We have customers with switch rooms and cable tunnels who still send someone round with a camera. I want a rail-hung inspection robot that does the round and lowers a pan and tilt head in front of the panels. It carries 1.5 kg of instruments: zoom camera, thermal camera, a light and a partial-discharge sensor. That sensor has to reach at least 130 mm out and touch a panel with no more than 15 N. The head must look all round, straight up and straight down. We'd build about 60 a year.

The rail is already up: an aluminium I section 80 wide and 120 high, lower flange 6 thick, web 5, with two 24 V DC conductors in its underside, 20 mm apart. Curves go down to 450 mm radius. Each robot may draw 150 W on average. It should run at 1 m/s. Parked, it may hang 750 mm below the rail. From there the head must come down at least 1.4 m, in a straight vertical line. Everything stays inside a lane 550 mm wide, curves and turning head included, except the sensor while it reaches out. Two people hang it up, so 35 kg at most without rail. Someone will shove the lowered neck sideways: it must take 100 N. If power fails, nothing may drop. It's indoors, and the electrics need IP42.

Aim for a build cost of 12,000 euros, with no more than 5,000 of tooling for the whole robot. We have our own machining, sheet metal, welding and paint, and print plastics. Moulders, foundries, forges, extruders, gear cutters, spring makers and board assemblers are all a phone call away.

**Design reasoning**

**Getting down 1.4 m without swinging**

The side push decides the lift. A head of about 4 kg on ropes weighs 40 N, so 100 N swings it to 68° from plumb. Ropes are out. A telescope has 750 mm less about 41 for the carriage and 175 for head and neck: 534 mm. With 100 mm of overlap each moving tube gives 434, so 1.4 m needs four moving tubes and a fixed one. That is five profiles and five dies, against a tooling limit of 5,000 euros.

A folding arm can use one profile throughout. With two links working from 8° to 80° below level, each must be 1,400 / (2 x 0.846) = 828 mm long. With the shoulder under the rear bogie, the folded elbow would then stand 292 mm outside the rail's line in a 450 mm curve, and the lane allows 275. Four links of 480 mm keep it to 37 mm and give 4 x 480 x 0.846 = 1,624 mm of stroke. An even number of equal links also puts the wrist under the shoulder in every pose, so the head moves on a vertical line.

The links lie side by side, 8 mm apart, on single pivots. Something must turn each elbow at twice the shoulder's speed. A chain from a fixed wheel needs 2:1. With 14 teeth at the elbow, the fixed wheel has 28 and is 113 mm across, in a link 73 deep. So I turn the first wheel backwards instead: the lift pinion drives one 66-tooth sector on the top link and, through a reversing pinion, a second on a counter shaft. Every sprocket then has 14 teeth, and 08B chains keep alternate links parallel. At the wrist a 20:40 toothed belt halves the angle and keeps the neck plumb.

**What the shoulder and elbows carry**

With 2 kg a link and 4 kg for neck and head, the shoulder needs 9.81 x 0.48 x cos 8° x (8 x 2 + 4 x 4) = 149 N m. Adding up the pieces as they stand gives more, an estimated 181. The gearbox gives 50 N m x 66/17 = 194, or 184 after losses, and 290 at peak. A lead of 3 N m on an estimate doesn't show that it is enough, so the drive must be made stronger. The spring brake sits on the motor, behind a 256:1 gearbox, and holds 0.38 x 256 x 66/17 = 378 N m. The top chain carries about 82 N m / 28.5 mm = 2.9 kN of its 22.

For the push, elbow 1 hangs 1,503 mm above the middle of the neck: 150 N m. Its two needle bearings are 28 mm apart, so the push alone puts 5.4 kN on each, of 18 static. The hollow 42CrMo4 spindle, 25 / 18, sees 134 MPa from it. The shoulder bearings, 51 mm apart, take 198 N m as 3.9 kN of 6.1. The links' end plates are 10 mm 7075, at an estimated 195 MPa. Needles take no thrust, so a rib in each elbow's sleeve runs between two brass collars.

**Round a 450 mm curve**

A rigid carriage with its wheels 425 mm apart would set them 28° across the rail. So a common deck hangs from a front and a rear bogie, each on its own swivel with ±38° to use. The deck is 8 mm 6061, pocketed for weight but solid along its middle ahead of the shoulder, where a caught head would bend it.

One 150 W servo drives both front wheels by belts: 300 rpm x 20/24 on 80 mm wheels is 1.05 m/s. In the curve the wheels want speeds 11% apart, so the far one has a slip hub of 4 N m, which gives at 100 N. Sprung rockers press a pinch roller to each side of the rail's underside with 61 x 57/20 = 174 N. I estimate 300 N of grip, for 120 N rated and 250 peak. Full speed is 17 J, and a drive that pushes on adds 250 N x 40 mm = 10; a pair of end buffers takes 28. At the full 35 kg it would be 29, so the buffers have to be sized again for the final weight.

**Head and probe**

The pods sit either side of the head on one tilt shaft, cameras in one and probe in the other. Three small worm gear motors hold position without current, which helps the 150 W. Pan gives 2.15 N m at 38°/s; the probe's 10.4 N at 162 mm asks 1.7. Tilt gives 2.7 N m at 20°/s; even half a kilo of ram run out 150 mm asks 0.7, and 1.5 kg of instruments right at the pods' front another 1.5. A rack pushes the ram with 47 N, but the sensor rides on a spring that gives 5 N, and 10 after 7 mm, and a contact switch blocks the drive.

**Sixty a year, almost no tooling**

The tooling limit rules out moulds. Bevelled covers, caps and pods are printed in PA12 powder, mostly with 2 to 2.5 mm walls; where they need threads, they get bosses or heat-set inserts. The larger box and front shells are 1.5 mm 5052, laser cut, folded and TIG welded. Welding strays, so their mounting holes are 7.5 mm under washers and the halves keep a 2 mm seam. The frame's plates are 6061, milled from both sides; most shafts are turned. The link is the one special extrusion: 4 x 60 x 0.414 m is 99 m a year. Its closed box holds the chain, its ribs locate the bonded end plates, and an open channel takes the cable under a strip. Motors, drives, bearings, chains, belts, wheels, cameras and sensors are bought.

**One lead through five hollow shafts would be a trap**

So the arm lead, 5.5 mm for power, CAN and Ethernet, comes in five lengths that meet at a coupler in each link. It runs through the hollow pivots in plastic bushes to a slip ring in the neck. Supply comes from sprung collectors, through the rear king pin, to a fused board in a case under the deck. The leads to the front bogie hang in loops near its swivel axis.

**Putting it together**

Deck, swivels and electronics come first, then the shoulder gearbox, built aside. Bogies go on their king pins. Links hang on one by one from the top, each with its chain or belt. Threaded tie rods set angle and tension through hatches, with the arm folded in a jig. Tested pods go on closed, and their plugs pass through the tilt shaft. Shells and covers follow, then the rail. The caps and then the cover strips come off to reach couplers and tie rods.

**Check against the brief**

The model that follows still lacks four things asked for below, and all four hold up its release: a stronger lift drive, a catch at each elbow, rated safety sensors and seals for the head.

- Stroke 1.4 m: met, 1,624 mm, on a vertical line.
- Parked 750 mm: met, 637, or 692 with the pods tilted straight down.
- Lane 550 mm: met; the head, turned and tilted at its worst, reaches 223 mm from the middle on the straight and 232 in the tightest curve, of 275.
- Curves of 450 mm: met, 28° of 38.
- 1 m/s: met by rating.
- 35 kg: to be weighed. The budget is 32 kg with 4 kg of rail; adding up pieces gives about 31.6 without rail. That is 3.6 over the budget, and under the brief's 35 the four things still to come may add 3.4 together.
- 1.5 kg of instruments: missed. The estimate is 181 of 184 N m at the shoulder, which leaves almost no margin. Even 100 g of catch at each elbow and 100 g of rated sensor in the head, both asked for below, add 9.81 x 0.48 x cos 8° x 0.1 x (1 + 2 + 3 + 4) = 4.7 N m, and 186 is more than the drive has, so it must be made stronger. A gearbox of 80 mm doesn't fit, as the motor's axis lies 37 mm under the deck. Whether a higher ratio at the sectors or a spring that carries part of the arm gives enough margin has to be worked out. Moving peaks of about 194 use the motor's overload.
- 100 N on the neck: to be tested. With a bearing of 50 mm bore the rear swivel would carry 190 of 205 N m, and the screws of a plain idler upright 8.4 of 9.1 kN. That is too thin for what hangs overhead. So the swivel bearings have a bore of 60, and their rollers run on a circle of 67 mm instead of 57: 205 x (67/57)² = 283 N m. Each idler upright has a foot that reaches 6 mm outward, so it tips over an edge 10 mm from its screws instead of 4: 8.4 x 4/10 x 33/27 = 4.1 kN. By these estimates both joints hold a shove of 140 N, with 266 N m and 5.7 kN. They cost 0.12 kg.
- Probe: reach met, 150 mm. Touch to be tested: the spring gives about 10 N at most, but the contact switch acts only 1.3 mm before its stroke ends, and the drive must stop within that. View: met, ±180° and ±90°, except straight up, where the zoom camera has the robot's own carriage in its picture. Would a slanted look past it do for the buyer? Until the answer is in, this stays open.
- Nothing drops: met by brakes and worms when power fails, but missed when a chain or tie rod parts. Each chain is a single strand, so it is inspected at every service, and each elbow needs a catch that holds if chain or tie rod parts. How it feels the break, how soon it bites and how it fits into the link have to be worked out; at the top elbow it must hold 82 N m and the jolt.
- IP42: to be tested. It covers the cased electrics; arm tunnel and wheel arches are open. The head's shell leaves 1 mm round the neck and both pod hubs, which lets drips and the 1 mm test wire in to a bare board. Those gaps need seals first.
- 150 W average: to be tested; the servos run by turns, as the robot travels only with its arm folded, but each draws more for short spells: 19 A x 24 V = 456 W for travel and 9.5 A x 24 V = 228 W for the lift. Even the travel drive's rated 9 A makes 216 W, so the average over a whole round, electronics included, has to be worked out.
- 12,000 euros, and 5,000 of tooling: not costed. One link profile, printed covers and folded sheet serve both. Bought parts, our own hours and the link's die must be priced before release.

Two more hazards. If the lowered head caught and the travel drive stalled at its peak of 250 N, the deck might take a small set, and anyone caught would feel the same force. So the controller lets the robot travel only while the home switch sees the arm folded. Folding and lowering take 72° / 18°/s = 4 s each, and a robot whose lift fails when down waits there for help. The switch can fail too, so the neck's plumb is checked after any catch. The radars and switches that slow or stop the robot are not rated safety sensors. That need is missed: rated ones must stop travel and lowering before anyone is hurt. Their range has to be worked out, and their price counts toward the 12,000.

design.py (build123d, millimetres) builds the pieces and their assembly, and ends with product, the parts list, where each made piece names the folder of its shop programs. Its other words: bodies: what moves as one, the first standing still; joins: how the copies of a body hold; joints: a tree, each at 0 in the pose drawn; stops: copies that meet at the end of a range; couples: gears, screws, belts and cables; followers: pushed along until they touch; springs: their two ends; cables: drawn only; order: each copy with the way it comes from, and how far; show: about six seconds of the product at work; stands: false if it is held, hung or bolted down; mounted: what a wall, door or bench holds; yearly: how many are made in a year; spec: the ratings, loads, sizes and flows of such a product; drives: what moves each axis; tools: tool points with their payload. Part 1 of 7:

FILE: design.py
"""Rail-hung inspection robot: a driven bogie, a control box under a trailing bogie, a four-link folding lift, and a pan and tilt head.

x runs along the rail toward the rear. Heights on the carriage count from the top of the deck; heights in the head from its underside.
A link has its own frame: x along it from its root pivot, y up, z outward from the robot's middle plane.
"""

import functools
import math
from collections import defaultdict, namedtuple
from contextlib import contextmanager

from build123d import *


# A round piece: where it starts on its axis, then (diameter, where that diameter ends[, chamfer]) outside and inside.
Turned = namedtuple("Turned", "start outside inside")
PITCH = {3: 0.5, 4: 0.7, 5: 0.8, 6: 1.0, 8: 1.25, 10: 1.5}  # ISO metric coarse
CLEAR = {3: 3.4, 4: 4.5, 5: 5.5, 6: 6.6, 8: 9.0}
HEAD_ROOM = {3: 6.5, 4: 8.0, 5: 9.5}
CLINCH_HOLE = {3: 4.2, 4: 5.4}
KEYS, KEY_L = {12: (4, 3.5), 14: (5, 4), 20: (4, 7.5)}, 16  # DIN 6885 A, by shaft: its size, and its floor from the axis; the hollow tilt shaft takes a small one
KEY_GAP, SET_SCREW_L = 0.3, 5  # over a key, in its hub
BREAK = 0.4  # chamfer on turned corners
REAMED = 0.15  # what a drill leaves for the reamer
LEAD_IN = 0.5  # chamfer at the mouth of a milled seat
EDGE_BREAK = 0.3  # chamfer on a sheet's cut edges where a hand meets them
WINDOW_R = 6  # in the corners of windows and pockets
DOWEL, DOWEL_L, DOWEL_DEEP = 4, 8, 4.3
SLIP, TIGHT = 0.02, 0.02  # how much wider a hole is for a slip fit, and narrower for a pressed pin or an outer ring (N7)
RUBBER_TIGHT = 1.8  # how much larger a rubber plug is than its hole
WALL, SHEET, STIFFENER = 2.5, 1.5, 3  # sintered shells; bent sheet, whose inner radius is its thickness; flat sheet that is welded to it
TAPPING, TAPPING_PILOT, TAPPING_CLEAR, TAPPING_HEAD, BOSS = 3.5, 2.8, 4.0, 7.5, 9
SEAM, FLOAT_HOLE, FLOAT_WASHER, PANEL_HOLE, COVER_SLOT = 1, 7.5, 1.6, 4.2, 2  # room for what welding and sintering stray: a half's edge from the middle, holes under washers, slots in covers

# ---- Skeleton
LINK, SLOPE = 480, 10  # between pivots; degrees below level as it stands
SLOPE_RANGE = (8, 80)
SHOULDER_X, WRIST_Z, SHOULDER_DROP = 180, 220, 109
LINK_FALL = LINK * math.sin(math.radians(SLOPE))
SHOULDER_Z = WRIST_Z + 4 * LINK_FALL
DECK_Z = SHOULDER_Z + SHOULDER_DROP
FRONT_X, REAR_X, SWING = -225, 200, 38  # the two swivels
TILT_Z, PAN_RANGE, TILT_RANGE, PROBE_STROKE, TRAVEL = 56, 180, 90, 150, 400

# ---- Rail, an I section 80 x 120 with two conductors in its underside
RAIL_W, RAIL_H, RAIL_FLANGE, RAIL_WEB, RAIL_TOP, RAIL_LIP = 80, 120, 6, 5, 4, 16
RAIL_FROM, RAIL_L, RAIL_Z = -380, 1130, 41
CARRIER_W, CARRIER_T, BAR_W, BAR_T, BAR_Y = 40, 3, 8, 1.5, 10
BUFFER_D, BUFFER_L, BUFFER_OUT, BUFFER_STUD = 40, 60, 20.5, 10  # a pair takes 28 J in 40 mm: the 17 J of full speed, and 10 J of a drive that pushes on
BUFFER_ANGLE, BUFFER_H, BUFFER_BOLTS = (50, 40, 5), 36, (20, 40)
VANE, VANE_LEAD, VANE_SCREWS = (200, 20, 3), 150, (-70, 70)  # on the web; an end switch meets it so far before the buffers, and the rated force stops the robot in 140
TAG, TAG_X = (30, 3), 20  # one on the web for each length of rail is the datum of travel

# ---- Front section, about its swivel
BELLY, CREASE, CHANNEL, KNEE, CREST = -94, 11, 36.5, 56, 173
FRONT_HALF, CREST_HALF, CHIN_X, BACK_X = 182, 122, -162, 45
FLANK_Y, CREST_Y, WAIST_Y, WAIST_R = 188, 160, 58, 300
COVER_Y, COVER_CREST_Y, BEVEL = 205, 180, 16
NOTCH_FOOT, NOTCH_TOP = 62, 79
FRAME_T, PANEL_HALF, PANEL_LAP = 6, 168, 14
PANEL_TOP_SCREWS, PANEL_TOP_Z, PANEL_SIDE_Y, PANEL_SIDE_Z = (28, 144), 20, 175, (-21, -77)
ARCH_FOOT, ARCH_HALF, ARCH_TOP, HOOD_Y, SLOT_HALF, SLOT_Z = 132, 112, 128, 108, 86, (135, 164)
ARCH_WINDOW_HALF, ARCH_WINDOW_TOP = 60, 122
FRONT_COVER_SCREWS = [(x * side, z) for x, z in ((172, 42), (104, 160)) for side in (-1, 1)]
FLOOR_Y, FLOOR_GAP, DRAWBAR_MOUTH, SHELL_FEET, SHELL_POST_H = 126, (-88, 50), -26, [(-140, 74), (76, 54)], 15
COVER_FOOT, GROMMET_D, GROMMET_AT = 4, 14, (-100, -12)
STOP_BUTTON, SONAR, SONAR_D, BUTTON_HOLE = (-22, 134), (23, 142), 18, 16.2
BEACON_OUTLINE = [(-147, BELLY), (-141, -112), (-123, -127), (-68, -127), (-54, -115), (-49, BELLY)]
BEACON_HALF, BEACON_X, LENS_R, LENS_L, LENS_GROOVE, CAP_L = 132, -100, 35, 23, (1, 0.6), 13
BEACON_SCREWS, BEACON_LAMP_D, BEACON_LAMP_Z, SPEAKER, SPEAKER_D = [(-60, y) for y in (-115, -82, 82, 115)], 20, -110, (-96, -50), 50

# ---- Rear box
BOX_FLOOR, BOX_Y, BOX_FRONT, BOX_CORNER = -150, 145, -20, (22, 120)
BOX_TAIL = [(278, BOX_FLOOR), (316, -48), (297, -10), (286, 0)]
TUNNEL, TUNNEL_END, BOX_SEAM, NOSE_FLOOR, NOSE_TIP = (-27, 78), 250, 12, -69, (-104, 69)
REAR_COVER_Y, REAR_CREASE_Y, REAR_CREASE_X, REAR_COVER_EDGE = 150, 158, (30, 307), 2.5
REAR_COVER_SCREWS = [(x, BOX_FLOOR / 2 + z) for x in (15, 262) for z in (-63, 63)]
BOX_LUGS, BOX_TIE, NOSE_SCREWS = [(-7, 113), (277, 113)], (266, 22), [(-32, 102), (-94, 61)]
BOX_HATCH = [(32, -138), (250, -138), (250, -12), (32, -12)]
LOUVRES, LOUVRE_PITCH, LOUVRE_L, LOUVRE_W, LOUVRE_TOP = 7, 5, 52, 0.9, -29
CHEEK_OUTLINE = [(-70, 3), (70, 3), (100, 50), (68, 102), (-68, 102), (-100, 50)]
CHEEK_Y, CHEEK_COVER_Y, CHEEK_CREASE_Y, CHEEK_BLEND = (88, 107), 111, 119, 2.5
CHEEK_SCREWS, CHEEK_FEET = [(x, z) for x in (-49, 49) for z in (17, 70)], (-28, 28)

# ---- Deck and swivels
DECK_T, DECK_Y, DECK_END, DRAWBAR_Y, DECK_SKIN = 8, BOX_CORNER[1], 284, 32, 2
# The deck stays solid ahead of the shoulder plates, where the lowered arm bends it most
DECK_POCKETS = [(8, 102, -112, -70), (40, 160, 42, 112), (122, 278, -104, -66), (174, 270, 50, 114), (-80, -24, -58, -14), (-78, -38, 14, 58), (250, 278, -46, 40), (-16, 32, 80, 104),
                (-58, -12, -88, -64), (-58, -22, 64, 88)]
SWIVEL_BEARING, SWIVEL_SINK, SWIVEL_PCD, KING_PCD, KING_SINK, STOP_PIN = (60, 76, 8), 2, 86, 39, 2.5, 6
BOGIE_Z, BOGIE_T = 12, 8
SWIVEL_HOUSING = Turned(0, [(96, 9)], [(76 - TIGHT, 6), (71, 9)])
KING_PIN = Turned(-6, [(64.5, -2), (60, 14)], [(28, 14)])
SWIVEL_SPACER = Turned(6, [(64.5, BOGIE_Z)], [(60.2, BOGIE_Z)])

# ---- Bogies
FRONT_PLATE, REAR_PLATE = (-150, 84, 84), [(80, 36), (40, CHEEK_Y[0])]
FRONT_WINDOWS = [(-126, -50, -60, -40), (-126, -50, 40, 60), (-138, -56, -17, 30), (52, 74, -38, 38), (-34, 62, -76, -60), (-34, 62, 60, 76)]
UPRIGHT_Y, UPRIGHT_T, UPRIGHT_HALF, UPRIGHT_SCREWS, UPRIGHT_DOWELS, BAR_SCREWS = 44, 8, 30, (-11, 0, 11), (-24, 24), (-14, 14)
IDLER_FOOT = (54, 10, 6)  # length, height and reach; a shove on the lowered head tips the upright over its outer edge
WHEEL_D, IDLER_D, GUIDE_D, PINCH_D = 80, 50, 32, 20
PINCH_GIVE, GUIDE_GIVE = 0.25, 0.1  # of a 4 mm tread under its spring; of a 6.5 mm tread on a straight rail, and 0.55 more in the tightest curve
WHEEL_Z, IDLER_Z, PINCH_Z = RAIL_Z + RAIL_FLANGE + WHEEL_D / 2, RAIL_Z + RAIL_FLANGE + IDLER_D / 2, RAIL_Z - PINCH_D / 2 + PINCH_GIVE
GUIDE_X, GUIDE_Y, ROLLER_BAR_Z, ROLLER_BAR_T = 48, (RAIL_W + GUIDE_D) / 2 - GUIDE_GIVE, 136, 8
WHEEL_BEARING, WHEEL_PCD, WHEEL_KEY_Y, PULLEY_KEY = (12, 28, 8), 44, 27, 9
WHEEL_HOUSING = Turned(UPRIGHT_Y + 1, [(34, 52), (54, 58), (34, 76)], [(28.01, 53), (24, 68), (28.01, 76)])  # H7: only the inner rings, which turn under the load, are pressed
WHEEL_SHAFT = Turned(16.5, [(11.98, 38), (16, 45), (12.01, 76), (11.98, 104)], [])
CROSS_X, CROSS_Z, CROSS_HALF, PULLEY_Y, MOTOR_PULLEY_Y = -65, WHEEL_Z - 124, 104, 77, -33
CROSS_SHAFT = Turned(-CROSS_HALF, [(11.98, CROSS_HALF)], [])
HANGER_Y, HANGER_T, HANGER_SCREWS = 66, 10, (-13, 13)
MOTOR_PLATE_Y, MOTOR_PLATE_T, MOTOR_PLATE_SCREWS = -22, 8, (-134, -98, -62)
HANGER_TAKE_UP, MOTOR_TAKE_UP = 8, 12  # each belt has 2 of centre distance either way
TRAVEL_MOTOR_X, TRAVEL_TEETH, BELT_PITCH = CROSS_X - 57.4, (20, 24), 5  # belts 225-5M and 400-5M
GEARBOX_PILOT, GEARBOX_PCD, GEARBOX_SHAFT = 40, 52, 14  # the usual face of a 60 mm planetary gearbox
COLLECTOR_X, COLLECTOR_EARS, TRAVEL_DRIVE_AT, RADAR_AT = 62, 24, (-6, -54), (-95, -40)
SUPPLY_LEAD, SUPPLY_LEAD_X = 5, 4  # the two flat twin leads in the rear king pin's seal
DRAWBAR_LEAD_Z = -18  # the leads to the front section run under the drawbar
BARREL, BARREL_Z, BARREL_WING, END_SWITCH_GAP, READER_GAP = (18, 60), 114, 13, 5, 14  # end switches and tag reader, M18 x 1, look at the web below the guide rollers
BARREL_HOLE = BARREL[0] + 0.3
READER_X, READER_ARM_T, READER_SPIGOT, READER_SCREWS = -94, 6, 4, [(-33, BARREL_Z + z) for z in (-6, 6)]  # the reader stands on a plastic arm, 24 ahead of the upright's metal
Roller = namedtuple("Roller", "d width gap thread stud")
GUIDE, TOP_GUIDE, PINCH, IDLER = Roller(GUIDE_D, 14, 2, 8, 25), Roller(GUIDE_D, 14, 2, 8, ROLLER_BAR_T), Roller(PINCH_D, 14, 1, 6, 7), Roller(IDLER_D, 22, 8, 10, 22)
# Each pinch roller rides on a rocker, whose spring of 61 N presses it to the rail with 174 N. A push on the lowered head lands on the rocker's heel, over its pin
ROCKER_T, ROCKER_PLAY, ROCKER_PIVOT, ROCKER_BORE, ROCKER_SHANK, HEEL_GAP, TOE_GAP = 8, 0.15, (-20, PINCH_Z), 10, 8, 0.6, 0.5
ROCKER_Y, ROCKER_TAIL, ROCKER_FLATS = UPRIGHT_Y - ROCKER_PLAY - ROCKER_T, (30, 35), 12
ROCKER_PIN = Turned(ROCKER_Y - ROCKER_PLAY - 2.5, [(14, ROCKER_Y - ROCKER_PLAY), (ROCKER_BORE - 0.06, UPRIGHT_Y, 0.2), (ROCKER_SHANK - SLIP, 51.5), (4.6, 54), (6, 62, 0.6)], [])
Spring = namedtuple("Spring", "wire d coils free fitted")
PINCH_SPRING, PINCH_SPRING_X = Spring(1.3, 11, 6, 26.5, 15), 37
ROLLER_POST = Turned(0, [(16, 17)], [(8.4, 17)])
PULLEY_HUB, PULLEY_FLANGE, PULLEY_L, BELT_W, BELT_LAND, BELT_BACK = 8, 1.5, 28, 15, 0.57, 1.17  # HTD 5M
BELT_Z = (PULLEY_HUB + PULLEY_L) / 2
SLIP_HUB = Turned(0, [(38, PULLEY_HUB), (24, PULLEY_L), (38, 31), (34, 34), (30, 40)], [(12 + SLIP, 40)])  # flange, seat, pressure plate, disc springs and nut

# ---- Links
TUBE_HALF, TUBE_IN, TUBE_OUT, CROWN, TUBE_WALL, TUBE_FROM = 36.5, 4, 62, 4, 1.6, 33
TUBE_RIB, TUBE_RIB_H, BOND_GAP = 1.3, 2.5, 0.3  # the plates are bonded in a jig, and the gap all round takes the extrusion's tolerance
STRIP_T, STRIP_HALF, STRIP_BREAK = 0.8, 35.7, 0.2  # the cover strip over the cable channel
LINK_PLATE_T, ROOT_Z, TIP_Z, TONGUE, TIP_R, PLAY = 10, 5.7, 40, 100, 26, 0.1  # 100 N sideways on the lowered head is 195 MPa in the top link's plates
SCREW_GRIP, TONGUE_WINDOW = 5, (48, 94, -18, 18)  # what is left of a plate under its screws' heads
TUBE_SCREWS, CAP_SCREW = (56, 88), 27
HATCHES, HATCH_HALF, HATCH_R = [(106, 180), (300, 374)], 30, 8  # in the web, over the lock nuts and tommy holes of the folded arm
COUPLER = Turned(-32, [(9.5, -6.2), (8.5, 6.2), (9.5, 32)], [])  # a plug of the arm's lead in its socket; both pass the cable bushes
CAP_HALF, CAP_WALL, CAP_MOUTH, CAP_TIP, CAP_CORNER, CAP_BEVEL = 38.7, 2, 46, 44.5, 32.5, 16
WRIST_DRUM_R, WRIST_DRUM_Z, WRIST_END_R, WRIST_STEP = 39, 42, 31, 20
FOLD_PAD, FOLD_PAD_X = (52, 46, 4), 20

# ---- Elbows, in the frame of the upper link
CHAIN_PITCH, CHAIN_ROLLER, CHAIN_PLATE, CHAIN_INSIDE, CHAIN_OUTSIDE, CHAIN_PIN = 12.7, 8.51, 11.8, 7.75, 14.6, (4.45, 17)  # ISO 606 08B-1
CHAIN_Z, CHAIN_TEETH, SPROCKET_OD, SPROCKET_W, WRIST_TEETH, WRIST_BELT_W = 25.5, 14, 60, 7.2, (20, 40), 9
CHAIN_TAILS = (2, 8)  # pitches between a wheel and a tie rod: the short tail is pinned outside the tube; 5.5 of the 8 wind on as the arm goes down
CHAIN_GAP, BELT_GAP = LINK - sum(CHAIN_TAILS) * CHAIN_PITCH, 112  # from pin to pin over a turnbuckle
CHAIN_GAPS_FROM = [n * CHAIN_PITCH for n in CHAIN_TAILS]
BELT_GAPS_FROM = CHAIN_GAPS_FROM[1:] * 2
ANCHOR_THREAD, ANCHOR_EYE, ANCHOR_OUT, ANCHOR_RUN_OUT = 8, 4.5, 22, 2  # the thread runs out on the full shank
CHAIN_ANCHOR = Turned(-5.5, [(11.2, 6.5, 2), (ANCHOR_THREAD, 34, 0.8)], [])
TIE_ROD_D, TIE_ROD_THREAD = 11.5, 16  # 6 of take-up either way
TOMMY_D, TOMMY_HOLES, TOMMY_STEP = 3.2, (26.5, 31.5, 36.5, 41.5), 45  # a 3 mm bar swings 58 degrees in the hatch, and finds a hole every 45
ANCHOR_NUT, NUT_HOLE, NUT_ROWS = Turned(0, [(TIE_ROD_D, 10, 0.2)], []), 2.1, (3, 7)  # round, for a pin spanner DIN 1810 B
CHAIN_R = CHAIN_PITCH / 2 / math.sin(math.pi / CHAIN_TEETH)
ELBOW_BEARING, ELBOW_SEATS, HEXAGON, SPINDLE_PCD, SLEEVE_PCD, SLEEVE_D = (25, 37, 10), (-12, 14.5), 19, 38, 56, 44
NEEDLE_BEARING, WRIST_END, BARREL_D = (25, 37, 16), 30.5, 42  # the lightly loaded wrist alone pairs its needles with the double-row ball bearing
# Each elbow runs on two needle bearings, one at each end of its sleeve. A rib between them takes the thrust, greased, between two collars that the nut clamps with the inner rings
ELBOW_END, THRUST_RIB_D, THRUST_FLANGE, THRUST_PLAY = 32, 29, (34, 2), 0.3
THRUST_SPAN = (ELBOW_SEATS[0] + NEEDLE_BEARING[2], ELBOW_END - NEEDLE_BEARING[2])
THRUST_Z, COLLAR_L = sum(THRUST_SPAN) / 2, (THRUST_SPAN[1] - THRUST_SPAN[0]) / 2
COLLAR_HUB = (COLLAR_L - THRUST_FLANGE[1]) / 2
THRUST_RIB = [THRUST_Z + side * (COLLAR_HUB - THRUST_PLAY / 2) for side in (-1, 1)]
NUT_THREAD, NUT_Z, ROOT_DOWEL, HEXAGON_PLAY = 17, 34, 90, 0.1
ELBOW_TURN = 180 + 2 * SLOPE  # where the lower link points
SPINDLE_TOP = [(25, WRIST_END), (28.5, 33.5), (48, TIP_Z), (25, TIP_Z + 7)]
SPINDLE_NOSE = [(NUT_THREAD, -NUT_Z, 0.7), (15.4, -31), (22, -11.5)]
SPINDLE = Turned(-41, SPINDLE_NOSE + [(NEEDLE_BEARING[0], ELBOW_END)] + SPINDLE_TOP[1:], [(12, -8), (18, TIP_Z + 7)])
WRIST_SPINDLE = Turned(-21.5, [(NUT_THREAD, -14.5, 0.7), (15.4, -11.5)] + SPINDLE_TOP, SPINDLE.inside)
SLEEVE_FOOT = [(SLEEVE_D, -ROOT_Z), (66, 3)]
WRIST_BORE = [(37 - TIGHT, ELBOW_SEATS[0] + ELBOW_BEARING[2]), (34.5, ELBOW_SEATS[1])]
ELBOW_BORE = [(37 - TIGHT, THRUST_SPAN[0]), (34.5, THRUST_RIB[0]), (THRUST_RIB_D, THRUST_RIB[1]), (34.5, THRUST_SPAN[1]), (37 - TIGHT, ELBOW_END)]
NEEDLE_SEAT = 37 - 2 * TIGHT  # R6, for a drawn cup in aluminium
SPROCKET_SPAN = (CHAIN_Z - SPROCKET_W / 2, CHAIN_Z + SPROCKET_W / 2)
SPROCKET_RIM = (SPROCKET_OD, SPROCKET_SPAN[1], 0.8)
ELBOW_SLEEVE = Turned(ELBOW_SEATS[0], [SLEEVE_FOOT[0], (66, 0.3), (BARREL_D, SPROCKET_SPAN[0]), SPROCKET_RIM, (BARREL_D, ELBOW_END)], ELBOW_BORE)
THRUST_COLLAR = Turned(0, [(28.5, COLLAR_HUB, 0.2), (THRUST_FLANGE[0], COLLAR_L - COLLAR_HUB, 0.2), (28.5, COLLAR_L, 0.2)], [(25.1, COLLAR_L, 0.2)])  # it fits either way round
ANCHOR_SPROCKET = Turned(-ELBOW_SEATS[0], [(28.5, SPROCKET_SPAN[0]), SPROCKET_RIM, (28.5, NUT_Z)], [(HEXAGON, NUT_Z)])
BEARING_SPACER = Turned(ELBOW_SEATS[0] + ELBOW_BEARING[2], [(28.5, ELBOW_SEATS[1], 0.2)], [(25.1, ELBOW_SEATS[1], 0.2)])  # takes the nut's force past the balls
WRIST_PULLEY_D = [teeth * BELT_PITCH / math.pi - 2 * BELT_LAND for teeth in WRIST_TEETH]
WRIST_SLEEVE = Turned(ELBOW_SEATS[0], SLEEVE_FOOT + [(SLEEVE_D, 19.5), (WRIST_PULLEY_D[1], WRIST_END)], WRIST_BORE + [(NEEDLE_SEAT, WRIST_END)])
ANCHOR_PULLEY = Turned(-ELBOW_SEATS[0], [(28.5, 18.5), (36, 20, 0.2), (WRIST_PULLEY_D[0], 31.5, 0.2)], [(HEXAGON, 31.5)])
BELT_WASHER = Turned(0, [(28.5, 1, 0.2), (36, 2.5, 0.2)], [(17.2, 2.5, 0.2)])

# ---- Shoulder, z from the middle plane toward the near side
LIFT_MODULE, SECTOR_TEETH, LIFT_TEETH, SECTOR_SPAN, SECTOR_W, BACKLASH = 2, 66, 17, 17, 13, 0.08
LIFT_ANGLE, LIFT_CENTRES = 50, LIFT_MODULE * (SECTOR_TEETH + LIFT_TEETH) / 2
REVERSE_ANGLE = LIFT_ANGLE + 2 * math.degrees(math.asin(LIFT_MODULE * LIFT_TEETH / 2 / LIFT_CENTRES))
SECTOR_LEAD = sum(SLOPE_RANGE) / 2 - SLOPE  # from a sector's middle tooth to its pinion
SHOULDER_BEARING, LIFT_BEARING, REVERSE_BEARING, COUNTER_BEARING = (50, 65, 7), (25, 37, 7), (12, 24, 6), (17, 30, 7)
COUNTER_KEEPERS = [(0, -20.5), (0, 20.5)]  # screws whose washers shut the counter shaft's ball bearing in
INNER_Z, REDUCER_Z, GEAR_PLATE_Z, SHOULDER_PLATE_T, SECTOR_Z, SECTOR_PCD = 4, 52, 108, 10, (64, 93), 40
SHOULDER_TOP, SHOULDER_EYE, GEARBOX_TURN = SHOULDER_DROP - DECK_T, 38, 17
SHOULDER_SCREWS = {INNER_Z: (-80, -56, -34), REDUCER_Z: (-50, -12, 81), GEAR_PLATE_Z: (-50, -12, 81)}
SHOULDER_DOWELS = {INNER_Z: (-68, -44), REDUCER_Z: (-31, 70), GEAR_PLATE_Z: (-31, 70)}
PILLARS, ZERO_SWITCH = [(-50.8, 17.7), (80, 36)], (-50, 30)  # the first pillar stops the counter sector just above the top of the range
HORN_R, LIFT_OVERRUN = 62, 2  # and the horn of the arm sector, so many degrees below its foot
SHOULDER_SLEEVE = Turned(ELBOW_SEATS[0], SLEEVE_FOOT + [(54.5, INNER_Z), (50, 62)], [(NEEDLE_SEAT, 4), (33, 9), (30, 62)])
COUNTER_SHAFT = Turned(-41, SPINDLE_NOSE + [(25, 4), (28.5, 8), (25, 93), (22, 105.5), (17, 116), (15.4, 118), (NUT_THREAD, 125, 0.7)], [(12, 125)])
COUNTER_SPACER = Turned(106, [(21, 111, 0.2)], [(17.1, 111, 0.2)])
LIFT_PINION = Turned(63, [(38, 92), (28, 108), (25, 115)], [(14.02, 92), (19.5, 115)])
LIFT_KEYWAY = (5, 9.3)  # DIN 6885: its width, and its floor from the axis
REVERSE_PINION = Turned(56, [(12, 62), (15, 78), (38, 107), (15, 108), (12, 114)], [])
PILLAR = Turned(62, [(14, GEAR_PLATE_Z)], [(6.6, GEAR_PLATE_Z)])
MAIN_BOARD, MAIN_BOARD_AT, BOARD_T, STANDOFF = (120, 90, 5), (55, -71), 1.6, 10  # length, width, holes from the edges
BOARD_CORNER, BOARD_HOLE = 2, 3.2
MAIN_PLUGS = {"supply": (48, -22), "lift drive": (8, -38), "travel drive": (-10, -38), "brake resistor": (-30, -20), "computer": (52, 2), "arm": (52, 20), "modem": (-54, -26), "front": (-53, 0),
              "air sensor": (-54, 25), "home": (36, 39), "CAN": (22, 39), "lift control": (3, 39), "travel control": (-19, 39), "rear radar": (-40, 39)}
# The main board lies in a case against the deck. Its lid parts from it through the middle of the holes that grip the leads, so no plug passes a hole
CASE_WALL, CASE_GAP, CASE_POST, CASE_SPLIT = 2, 0.5, 40, -52
CASE_LEADS = {(-1, 0): {"travel drive": (-40, 4), "supply": (-50, SUPPLY_LEAD), "travel control": (-60, 4)},  # by the way that a wall faces: where along it, and how thick
              (0, 1): {"modem": (7, 3), "front": (15, 6), "air sensor": (23, 3), "brake resistor": (31, 4), "lift drive": (40, 4), "lift control": (52, 4), "CAN": (76, 3), "computer": (84, 3)},
              (1, 0): {"rear radar": (-40, 3)},
              (0, -1): {"home": (70, 3), "arm": (100, 5.5)}}
TWIN_LEADS = ("supply", "travel drive", "lift drive")  # flat, twice as wide as thick; they pass the case's wall on edge
COMPUTER, SERVO_DRIVE, MODEM, MODULE, RADAR, EAR = (128, 68, 38), (70, 44, 24), (70, 44, 24), (50, 40, 20), (54, 40, 14), 4
RADAR_EAR, JUNCTION_AT, TAIL_RADAR_AT, RADAR_LAP = 4.5, (-2, -54), (-40, -85), 3
CUT_OUT_Y, CUT_OUT_EARS, CUT_OUT_FLANGE, CUT_OUT_TABS = 7, 12, 0.8, (4.5, 17)  # a 16 mm disc thermostat on the brake resistor
BRAKE_RESISTOR, NETWORK_SWITCH, NETWORK_SWITCH_AT, SWITCH_EAR = (20, 50, 16), (40, 30, 12), (56, 140), 3.4
PLUG, PLUG_PITCH, PLUG_MARGIN = (13, 7, 12), (16, 12), 8  # a plug as it stands out of a unit's free face
PLUGGED = {"Computer": (COMPUTER, 4, 4), "Servo drive": (SERVO_DRIVE, 4, 6), "Power-line modem": (MODEM, 4, 4), "Air sensor": (MODULE, 1, 1), "Brake resistor": (BRAKE_RESISTOR, 1, 1),
           "Sensor junction box": (MODULE, 3, 9), "Ethernet switch": (NETWORK_SWITCH, 2, 4)}  # size, plugs in a row, and plugs in all
DECK_UNITS = {"Computer": (COMPUTER, (100, 76)), "Servo drive": (SERVO_DRIVE, (35, 3)), "Power-line modem": (MODEM, (-52, -34)), "Air sensor": (MODULE, (-58, 34)), "Brake resistor": (BRAKE_RESISTOR, (0, 66))}

# ---- Neck and head
NECK_D, NECK_TOP, NECK_LID_T, NECK_PCD, PAN_PCD, PAN_BEARING, PAN_SEATS = 70, 175, 8, 61, 49, (40, 52, 7), (102, 142)
NECK = Turned(104, [(NECK_D, NECK_TOP - NECK_LID_T)], [(52 - TIGHT, 109), (48.5, 142), (52 - TIGHT, 149), (55, NECK_TOP - NECK_LID_T)])
NECK_RECESS = (63, 119, 138)  # its diameter and its ends, between the screws of gear and lid
NECK_LID = Turned(NECK_TOP - NECK_LID_T - 2, [(54.9, NECK_TOP - NECK_LID_T), (NECK_D, NECK_TOP)], [])
PAN_SHAFT = Turned(87, [(34, 90), (56, 96), (43.5, 102), (39.99, 151.9, 0), (37.5, 153.75), (39.99, 158, 0.3)], [(22.1, 112), (33, 158)])  # its groove is that of DIN 471
PAN_WASHER = Turned(149, [(44, 152, 0.2)], [(40.2, 152, 0.2)])
PAN_SPACER = Turned(PAN_SEATS[0] + PAN_BEARING[2], [(43.5, PAN_SEATS[1], 0.2)], [(40.2, PAN_SEATS[1], 0.2)])
SLIP_RING, SLIP_RING_ROTOR, SLIP_RING_SCREW_Z = Turned(90, [(22, 124)], []), Turned(114, [(8, 134)], []), 99
BRACKET_R, BRACKET_T, BRACKET_FOOT, BRACKET_SCREWS, NECK_CABLE_Y = 36, 8, 26, (-18, 0, 18), 21
HEAD_HALF, HEAD_NOSE, HEAD_Y, HEAD_H, HEAD_CHIN, HEAD_EDGE = 101, 109, 67, 109, 9, 3
HEAD_WALL, HEAD_SCREWS, TOP_PLATE, TOP_PLATE_Z, TOP_PLATE_T = 2, [(70, -20), (70, 20)], (90, 40), 85, 5
TOP_PLATE_WINDOWS = [(-63, -43, -24, 24), (-85, -68, -14, 14), (34, 62, 6, 30), (67, 85, -14, 14)]
HEAD_MODULE, PAN_TEETH, TILT_TEETH, PINION_TEETH, PROBE_TEETH, HEAD_GEAR_W = 1, 86, 54, 18, 38, 7
PAN_GEAR_Z, PAN_MOTOR_ANGLE, TILT_MOTOR_ANGLE, PAN_SWITCH_R, TILT_SWITCH = 97, -30, -52, 37, (-10, 17.5)
SWITCH_GAP, FLAT = 1, 0.5  # from a home switch to its steel target; on a worm motor's shaft
TILT_BEARING, TILT_PLATE_Y, TILT_PLATE_T, TILT_PLATE_SCREWS, HUB_PCD = (20, 32, 7), 30, 10, (-18, 18), 40
TILT_SHAFT = Turned(-84, [(19.98, -37), (20, -30), (23.5, 30), (20, 37), (19.98, 84)], [(12, 84)])
TILT_KEY_L, TILT_KEY_Y, CABLE_SLOT = 12, 47.5, (48, 10)  # the plug of a pod's lead comes along the bore and is lifted out of the slot
POD_LEAD, GRIP_X, GRIP_T, GRIP_HOLES, GRIP_SLIT = 4, 6.5, 4, (-16, -9), 0.4  # the near and the far pod's lead, in the rubber that then shuts the slot
POD_COUPLER_Y, POD_COUPLER_Z, CLIP_W, CLIP_ARM, CLIP_BARB = (-17, -3), -44, 12, 1.6, 0.4
HEAD_RADAR_X, RADAR_POST = 76, 75  # it looks down through the head's floor
TILT_PIN_R, TILT_PIN_ANGLE, TILT_PIN_L, TILT_OVERRUN = 20.5, 300, 12, 5  # a pin in the tilt gear runs between two in the plate
POD_HUB, HUB_SCREW_Y = Turned(54, [(32, 64.5), (49, 68), (26, 84)], [(20.02, 84)]), 59
PAN_GEAR = Turned(0, [(PAN_TEETH + 2, HEAD_GEAR_W)], [(52, HEAD_GEAR_W)])
TILT_GEAR = Turned(41, [(33, 47), (TILT_TEETH + 2, 54)], [(20.02, 54)])
HEAD_PINION = Turned(0, [(15, 6), (PINION_TEETH + 2, 13)], [(6.02, 13)])
PROBE_PINION = Turned(0, [(16, 6), (PROBE_TEETH + 2, 13)], [(6.02, 13)])
WORM_HOLES, WORM_SHAFT_L = [(x, y) for x in (-25, 8) for y in (-9, 9)], 20  # the face of a 46 x 32 worm gear motor
HEAD_BOARD, HEAD_BOARD_X = (54, 86, 9), -68
HEAD_PLUGS = {"arm": (22, 0), "pan": (21, -18), "tilt": (21, 18), "probe": (-22, 16), "cameras": (-22, -15), "switches": (-22, 0), "radar": (-7.5, -38)}  # on the board

# ---- Pods, about the tilt axis
POD_HALF, POD_H, POD_IN, POD_OUT, POD_EDGE, POD_FRONT_T = 100, 39, 68, 195, 7, 5
POD_COVER_T, POD_COVER_BEVEL, POD_COVER_SCREWS, POD_SCREW_Y = 8, 13, (-60, 60), 190
POD_COVER_LAND = 1  # the bevels end in a land, not in a feather edge
TRAY_T, TRAY_HALF, TRAY_OUT, TRAY_TOP = 3, 91, 183, 26
TRAY_WINDOWS = {"camera": [(-62, -28, 104, 162), (-10, 22, 94, 172), (36, 82, 86, 118), (40, 72, 128, 174)], "probe": [(-18, 78, -148, -92), (-82, -28, -148, -106)]}
TRAY_Z = -POD_H + WALL + PLAY
TRAY_FACE = TRAY_Z + TRAY_T
ZOOM_Y, WINDOW_D, THERMAL_Y, THERMAL_RING, THERMAL_D, LAMP_Y, LAMP_PITCH, LAMP_D = 121, 51, 175, 37, 26, 86, 11.5, 9
ZOOM_SCREWS, THERMAL_SCREWS = [(x, ZOOM_Y + y) for x in (-70, -20) for y in (-15, 15)], [(x, THERMAL_Y) for x in (-72, -52)]
RAM_Y, RAM_W, RAM_R, RAM_HALF, PROBE_D, PROBE_OUT, RANGER, RANGER_Y = -162, 52, 10, 94, 36, 10, (11, 21), -96
BEZEL_RIM, BEZEL_RECESS = 3, 1.5
SLIDE_H, SLIDE_BLOCK, SLIDE_L, SLIDE_SCREWS = 10, 29, 180, (-76, -36, 4, 44, 84)  # miniature profile rail 9
RAM_Z = TRAY_FACE + SLIDE_H + RAM_W / 2
# The sensor rides on a sprung plunger; depths count from the pod's face. It presses with 5 to 10 N, which is 1.7 N m about the pan axis
CUP_FLOOR, SPRING_FLOOR, BEZEL_DEPTH, BEZEL_SCREW_Y, CONTACT_SWITCH_Z = 8, 13, 16, 15, 10
PLUNGER = Turned(-1, [(24, 1), (8, BEZEL_DEPTH, 0), (7, BEZEL_DEPTH + 1), (8, BEZEL_DEPTH + 3.5, 0.2)], [(4, BEZEL_DEPTH + 3.5)])
PLUNGER_STROKE = CUP_FLOOR - PLUNGER.outside[0][1]
SPRING_WIRE, SPRING_D, SPRING_COILS, SPRING_FREE, SPRING_FITTED = 0.7, 11, 3, 19, SPRING_FLOOR - PLUNGER.outside[0][1]
PROBE_HOME = (88, RAM_Y + 10 + SWITCH_GAP, TRAY_FACE + 6)  # the face of the switch that sees the slide's carriage
COIL_D, COIL_LEAD, COIL_SPAN, COIL_Z = 16, 3.5, (-40, 60), RAM_Z - 5  # a coiled lead in the ram, 1.1 m in 28 turns, stretches from 100 to 250 along a rod
COIL_ROD, COIL_ROD_L, LEAD_NOTCH = 5, 160, (70, 8, 19)  # the rod's tip stays in the ram at full stroke; the lead's fixed end lies in a notch that is open to the rear
RACK_TEETH, RACK_H, RACK_W, RACK_Z, RACK_SCREWS, RACK_SCREW_Y = 51, 10, 8, -5, (15, 70, 125), -5
PROBE_PINION_AT, PROBE_POSTS, PROBE_POST_H = (-64, RAM_Y + RAM_W / 2 - 1.5 + PROBE_TEETH / 2), [(-74, -84), (-30, -84), (-36, -97)], 40

RACK_Y, RACK_FROM = PROBE_PINION_AT[1] - PROBE_TEETH / 2, PROBE_PINION_AT[0] - 2 * math.pi
THERMAL_POST_H, RAM_FLOOR, LAMP_T, SINK_W, SINK_H = 20, 3.5, 2, 16, 42

# ================================================================ Drawing helpers

FLIP = Rot(180, 0, 0)
NEAR, FAR = -1, 1


def polar(r, degrees):
    return r * math.cos(math.radians(degrees)), r * math.sin(math.radians(degrees))


def facing(point, normal):
    """A place on a face, with its z pointing out of the face."""
    return Plane(origin=point, z_dir=normal).location


def outward(side):
    """The frame of what stands upright on one side of the robot: y up, z away from the middle plane."""
    return Plane(origin=(0, 0, 0), x_dir=(-side, 0, 0), z_dir=(0, side, 0)).location


def on_edge(xs, y, z, up=1):
    """Places on the upper (up 1) or lower (-1) edge of a plate."""
    return [facing((x, y, z), (0, up, 0)) for x in xs]


def circle_of(pcd, count, z, start=0, down=False):
    """Places on a pitch circle."""
    return [Pos(*polar(pcd / 2, start + 360 * k / count), z) * (FLIP if down else Location()) for k in range(count)]


def on_top(points, z):
    return [Pos(x, y, z) for x, y in points]


def under(points, z):
    return [Pos(x, y, z) * FLIP for x, y in points]


def raised(places, by):
    return [at * Pos(0, 0, by) for at in places]


def both_sides(points):
    return [(x, y * side) for x, y in points for side in (NEAR, FAR)]


def inset(points, by):
    """A counter-clockwise outline moved inward; by is one distance, or one for each edge."""
    by = by if isinstance(by, list) else [by] * len(points)
    lines = []
    for (x0, y0), (x1, y1), d in zip(points, points[1:] + points[:1], by):
        length = math.hypot(x1 - x0, y1 - y0)
        nx, ny = (y0 - y1) / length, (x1 - x0) / length
        lines.append((nx, ny, nx * x0 + ny * y0 + d))
    return [((c * e - b * f) / (a * e - b * d), (a * f - c * d) / (a * e - b * d)) for (a, b, c), (d, e, f) in zip(lines[-1:] + lines, lines)]


def inside_corners(sketch):
    """Of the sketch that is being drawn."""
    edges = sketch.face().outer_wire().order_edges()
    turns = [(a @ 1, (a % 1).cross(b % 0).Z) for a, b in zip(edges, edges[1:] + edges[:1])]
    hand = sum((e @ t).cross(e @ (t + 0.25)).Z for e in edges for t in (0, 0.25, 0.5, 0.75))
    return [v for v in sketch.vertices() if any(turn * hand < 0 and abs(turn) > 0.01 and (Vector(v) - at).length < 0.01 for at, turn in turns)]


def plate(points, start, end, radius):
    """An outline with rounded corners, between two heights."""
    with BuildPart() as solid:
        with BuildSketch(Plane.XY.offset(start)) as outline:
            Polygon(*points, align=None)
            fillet(outline.vertices(), radius)
        extrude(amount=end - start, dir=(0, 0, 1))
    return solid.part


def upright_plate(points, start, end):
    """An outline (x, z) with its corners rounded to clear a bend, between two values of y."""
    with BuildPart() as solid:
        add(Plane.XZ.location * plate(points, -end, -start, SHEET + 0.5))
    return solid.part


def window(x0, x1, y0, y1, start, end, radius=WINDOW_R):
    return plate([(x0, y0), (x1, y0), (x1, y1), (x0, y1)], start, end, radius)


def block(x0, x1, y0, y1, z0, z1):
    with BuildPart() as box:
        with Locations(((x0 + x1) / 2, (y0 + y1) / 2, (z0 + z1) / 2)):
            Box(abs(x1 - x0), abs(y1 - y0), abs(z1 - z0))
    return box.part


def prism(points, axis, start, end):
    """An outline extruded along x (points are y, z), y (x, z) or z (x, y)."""
    plane = {"x": Plane.YZ.offset(start), "y": Plane.XZ.offset(-start), "z": Plane.XY.offset(start)}[axis]
    with BuildPart() as solid:
        with BuildSketch(plane):
            Polygon(*points, align=None)
        extrude(amount=end - start, dir=[axis == name for name in "xyz"])
    return solid.part


def faceted(inside, facets, wall=0.0, open_facets=()):
    """The convex solid round the point inside, between planes through three points each. With wall: the room in it, which breaks through the open facets."""
    with BuildPart() as solid:
        with Locations(inside):
            Box(900, 900, 900)
        for facet in facets:
            a, b, c = map(Vector, facet)
            out = (b - a).cross(c - a).normalized()
            out = out if out.dot(a - Vector(inside)) > 0 else -out
            depth = -3 * wall if facet in open_facets else wall
            split(bisect_by=Plane(origin=a - out * depth, z_dir=out), keep=Keep.BOTTOM)
    return solid.part


def level(axis, value):
    """The facet square to an axis."""
    return tuple(tuple(value if name == axis else float(k == n) for k, name in enumerate("xyz")) for n in range(4) if n != "xyz".index(axis))


def flats_of(path, view=Plane.XZ):
    """Each flat of a bent sheet, from its middle line in a view: its plane, which starts where the bend before it ends; its length; the bend after it."""
    corners = [view.from_local_coords(corner) for corner in path]
    ways = [(b - a).normalized() for a, b in zip(corners, corners[1:])]
    turns = [0] + [math.atan2(a.cross(b).dot(view.z_dir), a.dot(b)) for a, b in zip(ways, ways[1:])] + [0]
    setbacks = [1.5 * SHEET * math.tan(abs(turn) / 2) for turn in turns]
    return [(Plane(origin=corners[k] + way * setbacks[k], x_dir=way, z_dir=view.z_dir.cross(way)), (corners[k + 1] - corners[k]).length - setbacks[k] - setbacks[k + 1], math.degrees(turns[k + 1])) for k, way in enumerate(ways)]

def folded(path, span, view=Plane.XZ):
    """A sheet whose bends run along the line of sight. span gives the depth of its two edges at a point of the path; the first may be an arc."""
    with BuildPart() as sheet:
        for (plane, length, bend), start, end in zip(flats_of(path, view), path, path[1:]):
            (a0, a1), (m0, _), (b0, b1) = span(*start), span(*[(p + q) / 2 for p, q in zip(start, end)]), span(*end)
            with BuildSketch(plane):
                with BuildLine():
                    Polyline((length, b0), (length, b1), (0, a1), (0, a0))
                    if abs(a0 + b0 - 2 * m0) > 0.05:
                        ThreePointArc((0, a0), (length / 2, m0), (length, b0))
                    else:
                        Line((0, a0), (length, b0))
                make_face()
            extrude(amount=SHEET / 2, both=True)
            if bend:
                with BuildSketch(Plane(origin=plane.from_local_coords((length, (b0 + b1) / 2, 0)), x_dir=plane.y_dir, z_dir=plane.x_dir)):
                    Rectangle(b1 - b0, SHEET)
                revolve(axis=Axis(plane.from_local_coords((length, 0, math.copysign(1.5 * SHEET, bend))), plane.y_dir * -bend), revolution_arc=abs(bend))
    return sheet.part


def cut_edges(sheet, where):
    """The edges along a sheet's outline whose middle lies there, each with the direction out of its corner; holes and bends are left out."""
    sides = {}
    for face in sheet.faces():
        for edge in face.edges():
            if edge.length > 4 * SHEET and not edge.is_closed and where(edge @ 0.5):
                sides.setdefault(edge, []).append(face)
    corners = [(edge, *[face.normal_at(edge @ 0) for face in faces]) for edge, faces in sides.items()]
    return {edge: a + b for edge, a, b in corners if a.dot(b) < 0.5}


def edges_broken(sheet, where=lambda point: True, by=EDGE_BREAK):
    with BuildPart() as piece:
        add(sheet)
        chamfer(list(cut_edges(piece.part, where)), by)
    return piece.part


def revolved(points):
    with BuildPart() as solid:
        with BuildSketch(Plane.XZ):
            Polygon(*points, align=None)
        revolve(axis=Axis.Z)
    return solid.part


def contour(start, steps, outward):
    """The (r, z) line of the outside (outward 1) or the bore (-1) of a round piece, with its corners broken."""
    points, z = [], start
    for k, (d, end, *size) in enumerate(steps):
        for at, other, way in ((z, k - 1, 1), (end, k + 1, -1)):
            is_end = not 0 <= other < len(steps)
            step = 9 if is_end else (d - steps[other][0]) / 2 * outward
            c = min(size[0] if size else BREAK, step / 2 if step < 1.5 and not size else step)
            corner = [(d / 2 - c * outward, at), (d / 2, at + c * way)] if c > 0.1 else [(d / 2, at)]
            points += corner[::way]
        z = end
    return [p for k, p in enumerate(points) if k == 0 or math.dist(p, points[k - 1]) > 1e-6]


def turned(piece):
    bore = contour(piece.start, piece.inside, -1) if piece.inside else [(0, piece.start), (0, piece.outside[-1][1])]
    return revolved(contour(piece.start, piece.outside, 1) + bore[::-1])


@functools.cache
def plain(d, depth):
    return revolved([(0, 0), (d / 2, 0), (d / 2, -depth), (0, -depth)])


@functools.cache
def twin(d, depth):
    """The way of a flat twin lead, whose cores lie side by side along x."""
    with BuildPart() as tool:
        with BuildSketch():
            SlotCenterToCenter(d, d)
        extrude(amount=-depth)
    return tool.part


@functools.cache
def blind(d, depth):
    """A reamed hole, with its drill's point."""
    r = (round(d, 1) - REAMED) / 2
    return revolved([(0, 0), (d / 2, 0), (d / 2, -depth), (r, -depth), (r, -depth - 1), (0, -depth - 1 - 0.6 * r)])


@functools.cache
def tapped(d, depth, sunk=0):
    """A blind thread, drilled three pitches deeper; sunk: the depth of a countersink at its mouth."""
    r, floor = (d - PITCH[d]) / 2, depth + 3 * PITCH[d]
    return revolved([(0, 0), *[(d / 2 + sunk, 0)] * bool(sunk), (d / 2, -sunk), (d / 2, -depth), (r, -depth), (r, -floor), (0, -floor - 0.6 * r)])


@functools.cache
def stepped(head, sink, d, depth):
    return revolved([(0, 0), (head / 2, 0), (head / 2, -sink), (d / 2, -sink), (d / 2, -depth), (0, -depth)])


@functools.cache
def slotted(head, sink, d, depth, head_slot=0):
    """A counterbored hole, drawn out along x."""
    with BuildPart() as tool:
        with BuildSketch():
            SlotCenterToCenter(head_slot, head) if head_slot else Circle(head / 2)
        extrude(amount=-sink)
        with BuildSketch():
            SlotCenterToCenter(COVER_SLOT, d)
        extrude(amount=-depth)
    return tool.part


def lengthwise(places):
    """The same places on a flank, with x level."""
    return [Plane(origin=face.origin, x_dir=face.z_dir.cross(Vector(0, 0, 1)), z_dir=face.z_dir).location for face in map(Plane, places)]


def dowel_hole(slip=False):
    return blind(DOWEL + SLIP if slip else DOWEL - TIGHT, DOWEL_DEEP)


def counterbored(thread, sink, depth):
    return stepped(HEAD_ROOM[thread], sink, CLEAR[thread], depth)


@functools.cache
def countersunk(thread, depth):
    head, r = 1.12 * thread, CLEAR[thread] / 2  # ISO 10642
    return revolved([(0, 0), (head, 0), (r, r - head), (r, -depth), (0, -depth)])


@functools.cache
def seat(d, depth, through_d=0, through=0):
    """A bore with a lead-in, and a smaller hole on through its floor."""
    floor = [(through_d / 2, -depth), (through_d / 2, -through), (0, -through)] if through else [(0, -depth)]
    return revolved([(0, 0), (d / 2 + LEAD_IN, 0), (d / 2, -LEAD_IN), (d / 2, -depth), *floor])


def bearing_seat(bearing, through_d, through):
    return seat(bearing[1] - TIGHT, bearing[2], through_d, through)


def cut(tool, places):
    add([at * tool for at in places], mode=Mode.SUBTRACT)


def put(solid, places):
    add([at * solid for at in places])


def meshing(teeth, turn, toward, other_teeth):
    """How far to turn a gear so that it meshes with one that is turned by turn, and sees it toward that angle."""
    return toward + 180 + (toward - turn) * teeth / other_teeth + 180 / other_teeth


def cut_teeth(module, teeth, start, end):
    """Involute teeth of 20 degrees, one of them on +x."""
    pitch_r, angle = module * teeth / 2, math.radians(20)
    base, tip, root = pitch_r * math.cos(angle), pitch_r + 1.05 * module, pitch_r - 1.25 * module

    def flank(r, side):
        roll = math.acos(min(1, base / r))
        return polar(r, side * math.degrees((math.pi / 2 + BACKLASH) / teeth - math.tan(angle) + angle + math.tan(roll) - roll))

    with BuildSketch() as gap:
        with BuildLine():
            for side in (-1, 1):
                ThreePointArc(flank(max(base, root), side), flank(pitch_r, side), flank(tip, side))
            Polyline([flank(r, side) for side in (-1, 1) for r in sorted({root, max(base, root)})[::side]])
            Polyline(flank(tip, -1), (tip + module, 0), flank(tip, 1))
        make_face()
    with BuildSketch(Plane.XY.offset(start)) as gaps:
        with PolarLocations(0, teeth, 180 / teeth):
            add(gap.sketch)
    extrude(gaps.sketch, amount=end - start, dir=(0, 0, 1), mode=Mode.SUBTRACT)


def mirrored(solid):
    with BuildPart() as other:
        add(solid)
        mirror(about=Plane.XZ, mode=Mode.REPLACE)
    return other.part


# ================================================================ Front section: two welded halves of sheet, and their covers (far side drawn, near side mirrored)

SHELL_SIDE = [(CHIN_X, BELLY), (BACK_X, BELLY), (BACK_X, CREASE), (FRONT_HALF, CREASE), (FRONT_HALF, KNEE), (CREST_HALF, CREST), (-CREST_HALF, CREST), (-FRONT_HALF, KNEE), (-FRONT_HALF, CREASE)]
SHELL_MIDDLE = inset(SHELL_SIDE, SHEET / 2)  # the line in the middle of the sheet
BAND_PATH = [(FRONT_HALF - SHEET / 2, CREASE), *SHELL_MIDDLE[4:8], (SHEET / 2 - FRONT_HALF, CREASE)]
TUB_PATH = [(SHELL_MIDDLE[8][0] + 0.05, CREASE - 0.2), *SHELL_MIDDLE[:3], (FRONT_HALF - SHEET, CREASE + SHEET / 2)]
ARCH = [(ARCH_FOOT, CHANNEL), (ARCH_HALF, ARCH_TOP), (-ARCH_HALF, ARCH_TOP), (-ARCH_FOOT, CHANNEL)]
HOOD_PATH = inset(ARCH, [-SHEET / 2] * 3 + [0.17])
FLANK = Plane(origin=(0, FLANK_Y, CREASE), x_dir=(-1, 0, 0), z_dir=(0, CREST - CREASE, FLANK_Y - CREST_Y))
CHIN_NORMAL = Vector(BELLY - CREASE, 0, -FRONT_HALF - CHIN_X).normalized()


def flank_y(z):
    return FLANK_Y - (FLANK_Y - CREST_Y) * max(z - CREASE, 0) / (CREST - CREASE)


def ears(size, at=(0, 0)):
    """Where the two screws of a boxed unit lie."""
    return [(at[0] + side * (size[0] / 2 + EAR), at[1]) for side in (-1, 1)]


def chin(y, z, depth=0.0):
    """A place on the slanted front face, or that far behind it."""
    x = CHIN_X - (FRONT_HALF + CHIN_X) * (z - BELLY) / (CREASE - BELLY)
    return Plane(origin=Vector(x, y, z) - CHIN_NORMAL * depth, x_dir=(0, -1, 0), z_dir=CHIN_NORMAL).location


def panel_screws(side):
    return [facing((-FRONT_HALF, y * side, PANEL_TOP_Z), (-1, 0, 0)) for y in PANEL_TOP_SCREWS] + [chin(PANEL_SIDE_Y * side, z) for z in PANEL_SIDE_Z]


def front_cover_screws(side, above=COVER_FOOT):
    """Square to the flank, that far above it."""
    return [facing((x, flank_y(z) * side, z), (0, FLANK.z_dir.Y * side, FLANK.z_dir.Z)) * Pos(0, 0, above) for x, z in FRONT_COVER_SCREWS]


def waist_y(x, radius=WAIST_R):
    return WAIST_Y + WAIST_R - math.sqrt(radius**2 - x**2)


@functools.cache
def cheek_band_blank(side):
    """Runs over the crest, between the curved wall and the flank; below the channel it reaches to the middle."""
    with BuildPart() as band:
        add(folded(BAND_PATH, lambda x, z: (waist_y(abs(x) - SHEET), flank_y(z) - 0.25)))
        add([block(FRONT_HALF * end, (FRONT_HALF - SHEET) * end, SEAM, CREST_Y, CREASE, CHANNEL) for end in (-1, 1)])
    return band.part if side == FAR else mirrored(band.part)


def on_flank_or_waist(point):
    return abs(point.Y) > flank_y(point.Z) - SHEET or point.Z > CHANNEL + SHEET


def finished_shell_sheet(blank, panel_holes):
    """The holes are drilled after welding. Along flank and waist the outline kinks at each bend, and the edge break stops short of it."""
    with BuildPart() as sheet:
        add(edges_broken(blank, lambda point: not on_flank_or_waist(point)))
        for edge, out in cut_edges(blank, on_flank_or_waist).items():
            run = edge.trim(0.01, 0.99)
            with BuildSketch(Plane(origin=run @ 0, x_dir=out, z_dir=run % 0)):
                Rectangle(EDGE_BREAK * math.sqrt(2), 2 * EDGE_BREAK)
            sweep(path=run, mode=Mode.SUBTRACT)
        cut(plain(PANEL_HOLE, SHEET), panel_holes)
    return sheet.part


def make_far_cheek_band():
    return finished_shell_sheet(cheek_band_blank(FAR), panel_screws(FAR)[:2])


def make_near_cheek_band():
    return finished_shell_sheet(cheek_band_blank(NEAR), panel_screws(NEAR)[:2])


def make_cheek_wall():
    """Rolled; the drive wheel stands in its arch, and the guide rollers in its slot."""
    with BuildPart() as drum:
        with BuildSketch(Plane.XZ) as outline:
            Polygon(*inset(SHELL_SIDE, SHEET), align=None)
            fillet(outline.vertices(), 2)
            Polygon((-200, CHANNEL), *ARCH[::-1], (200, CHANNEL), (200, -200), (-200, -200), align=None, mode=Mode.SUBTRACT)
            with Locations((0, sum(SLOT_Z) / 2)):
                Rectangle(2 * SLOT_HALF, SLOT_Z[1] - SLOT_Z[0], mode=Mode.SUBTRACT)
        extrude(amount=-CREST_Y)
        with Locations((0, WAIST_Y + WAIST_R, 0)):
            Cylinder(WAIST_R, 2 * CREST + 10, mode=Mode.INTERSECT)
    with BuildPart() as wall:
        thicken(drum.faces().sort_by(SortBy.AREA).filter_by(GeomType.CYLINDER)[-1], amount=-SHEET)
    return wall.part


def make_arch_hood():
    return folded(HOOD_PATH, lambda x, z: (waist_y(abs(x) + SHEET / 2, WAIST_R - SHEET), HOOD_Y))


def make_arch_wall():
    """Closes the back of the arch, but for a window on the wheel's pulley."""
    with BuildPart() as wall:
        add(upright_plate(inset(ARCH, [-SHEET] * 3 + [0]), HOOD_Y, HOOD_Y + SHEET))
        add(block(-ARCH_WINDOW_HALF, ARCH_WINDOW_HALF, HOOD_Y, HOOD_Y + SHEET, CHANNEL, ARCH_WINDOW_TOP), mode=Mode.SUBTRACT)
    return wall.part


def make_cheek_frame():
    """Stiffens the band, and takes the cover's screws."""
    outline = [(x, (z - CREASE) / FLANK.z_dir.Y) for x, z in inset(SHELL_SIDE[3:], [SHEET] * 5 + [3])]
    with BuildPart() as frame:
        add(FLANK.location * plate(outline, -STIFFENER, 0, 2))
        add(FLANK.location * plate(inset(outline, [20, 12, 20, 12, 20, 8]), -STIFFENER, 0, 6), mode=Mode.SUBTRACT)
        cut(plain(CLINCH_HOLE[4], STIFFENER), front_cover_screws(FAR, 0))
    return frame.part


def make_channel_floor():
    """The near one is the same piece, turned over."""
    with BuildPart() as floor:
        add(block(SHEET - FRONT_HALF, FRONT_HALF - SHEET, SEAM, FLOOR_Y, -SHEET / 2, SHEET / 2))
        add(window(*FLOOR_GAP, -10, HOOD_Y + 2, -SHEET, SHEET), mode=Mode.SUBTRACT)
        cut(plain(FLOAT_HOLE, SHEET), on_top(SHELL_FEET, SHEET / 2))
    return floor.part


@functools.cache
def front_tub():
    """Chin, belly, back wall and the overhang behind it."""
    with BuildPart() as tub:
        add(folded(TUB_PATH, lambda x, z: (SEAM, flank_y(z + SHEET / 2))))
        add(block(-FRONT_HALF - 1, CHIN_X + FRAME_T + WALL + 1, -1, PANEL_HALF, BELLY - 1, CREASE + 1), mode=Mode.SUBTRACT)
        add(block(BACK_X - 5, FRONT_PLATE[1] + 1, -1, FRONT_PLATE[2] + 1, DRAWBAR_MOUTH, CREASE + 5), mode=Mode.SUBTRACT)
        cut(plain(CLINCH_HOLE[3], SHEET), under([(x, y) for x, y in BEACON_SCREWS if y > 0], BELLY))
        cut(plain(SONAR_D + 0.3, SHEET), under([SONAR], BELLY))
    return tub.part


def far_tub_blank():
    with BuildPart() as tub:
        add(front_tub())
        cut(plain(BUTTON_HOLE, SHEET), under([STOP_BUTTON], BELLY))
    return tub.part


def near_tub_blank():
    with BuildPart() as tub:
        add(mirrored(front_tub()))
        cut(plain(GROMMET_D, SHEET), under([GROMMET_AT], BELLY))  # leads of the beacon
    return tub.part


def make_far_front_tub():
    return finished_shell_sheet(far_tub_blank(), panel_screws(FAR)[2:])


def make_near_front_tub():
    return finished_shell_sheet(near_tub_blank(), panel_screws(NEAR)[2:])


def make_front_panel():
    """Lies behind the frame of both halves and ties them together; the obstacle radar looks through it."""
    half, foot, top = PANEL_HALF + PANEL_LAP, BELLY + 2 * SHEET, PANEL_TOP_Z + 7
    outline = [(PANEL_HALF - 0.3, BELLY), (PANEL_HALF - 0.3, foot), (half, foot), (half, CREASE), (half - 4, top)]

    def behind(depth):
        return prism(inset(SHELL_SIDE, [-9] * 7 + [depth] * 2), "y", -half, half)

    with BuildPart() as panel:
        add(behind(SHEET) - behind(FRAME_T + WALL))
        add(prism(outline + [(-y, z) for y, z in outline[::-1]], "x", -200, 0), mode=Mode.INTERSECT)
        add(block(-200, 0, -PANEL_HALF, PANEL_HALF, BELLY, CREASE) - behind(FRAME_T), mode=Mode.SUBTRACT)
        bosses = [chin(RADAR_AT[0] + y, RADAR_AT[1], FRAME_T) for y, _ in ears(RADAR)]
        put(plain(BOSS, 11), bosses)
        cut(plain(4, FRAME_T + WALL), panel_screws(NEAR) + panel_screws(FAR))  # for threaded inserts
        cut(plain(TAPPING_PILOT, 9), [at * Pos(0, 0, -11) * FLIP for at in bosses])
    return panel.part
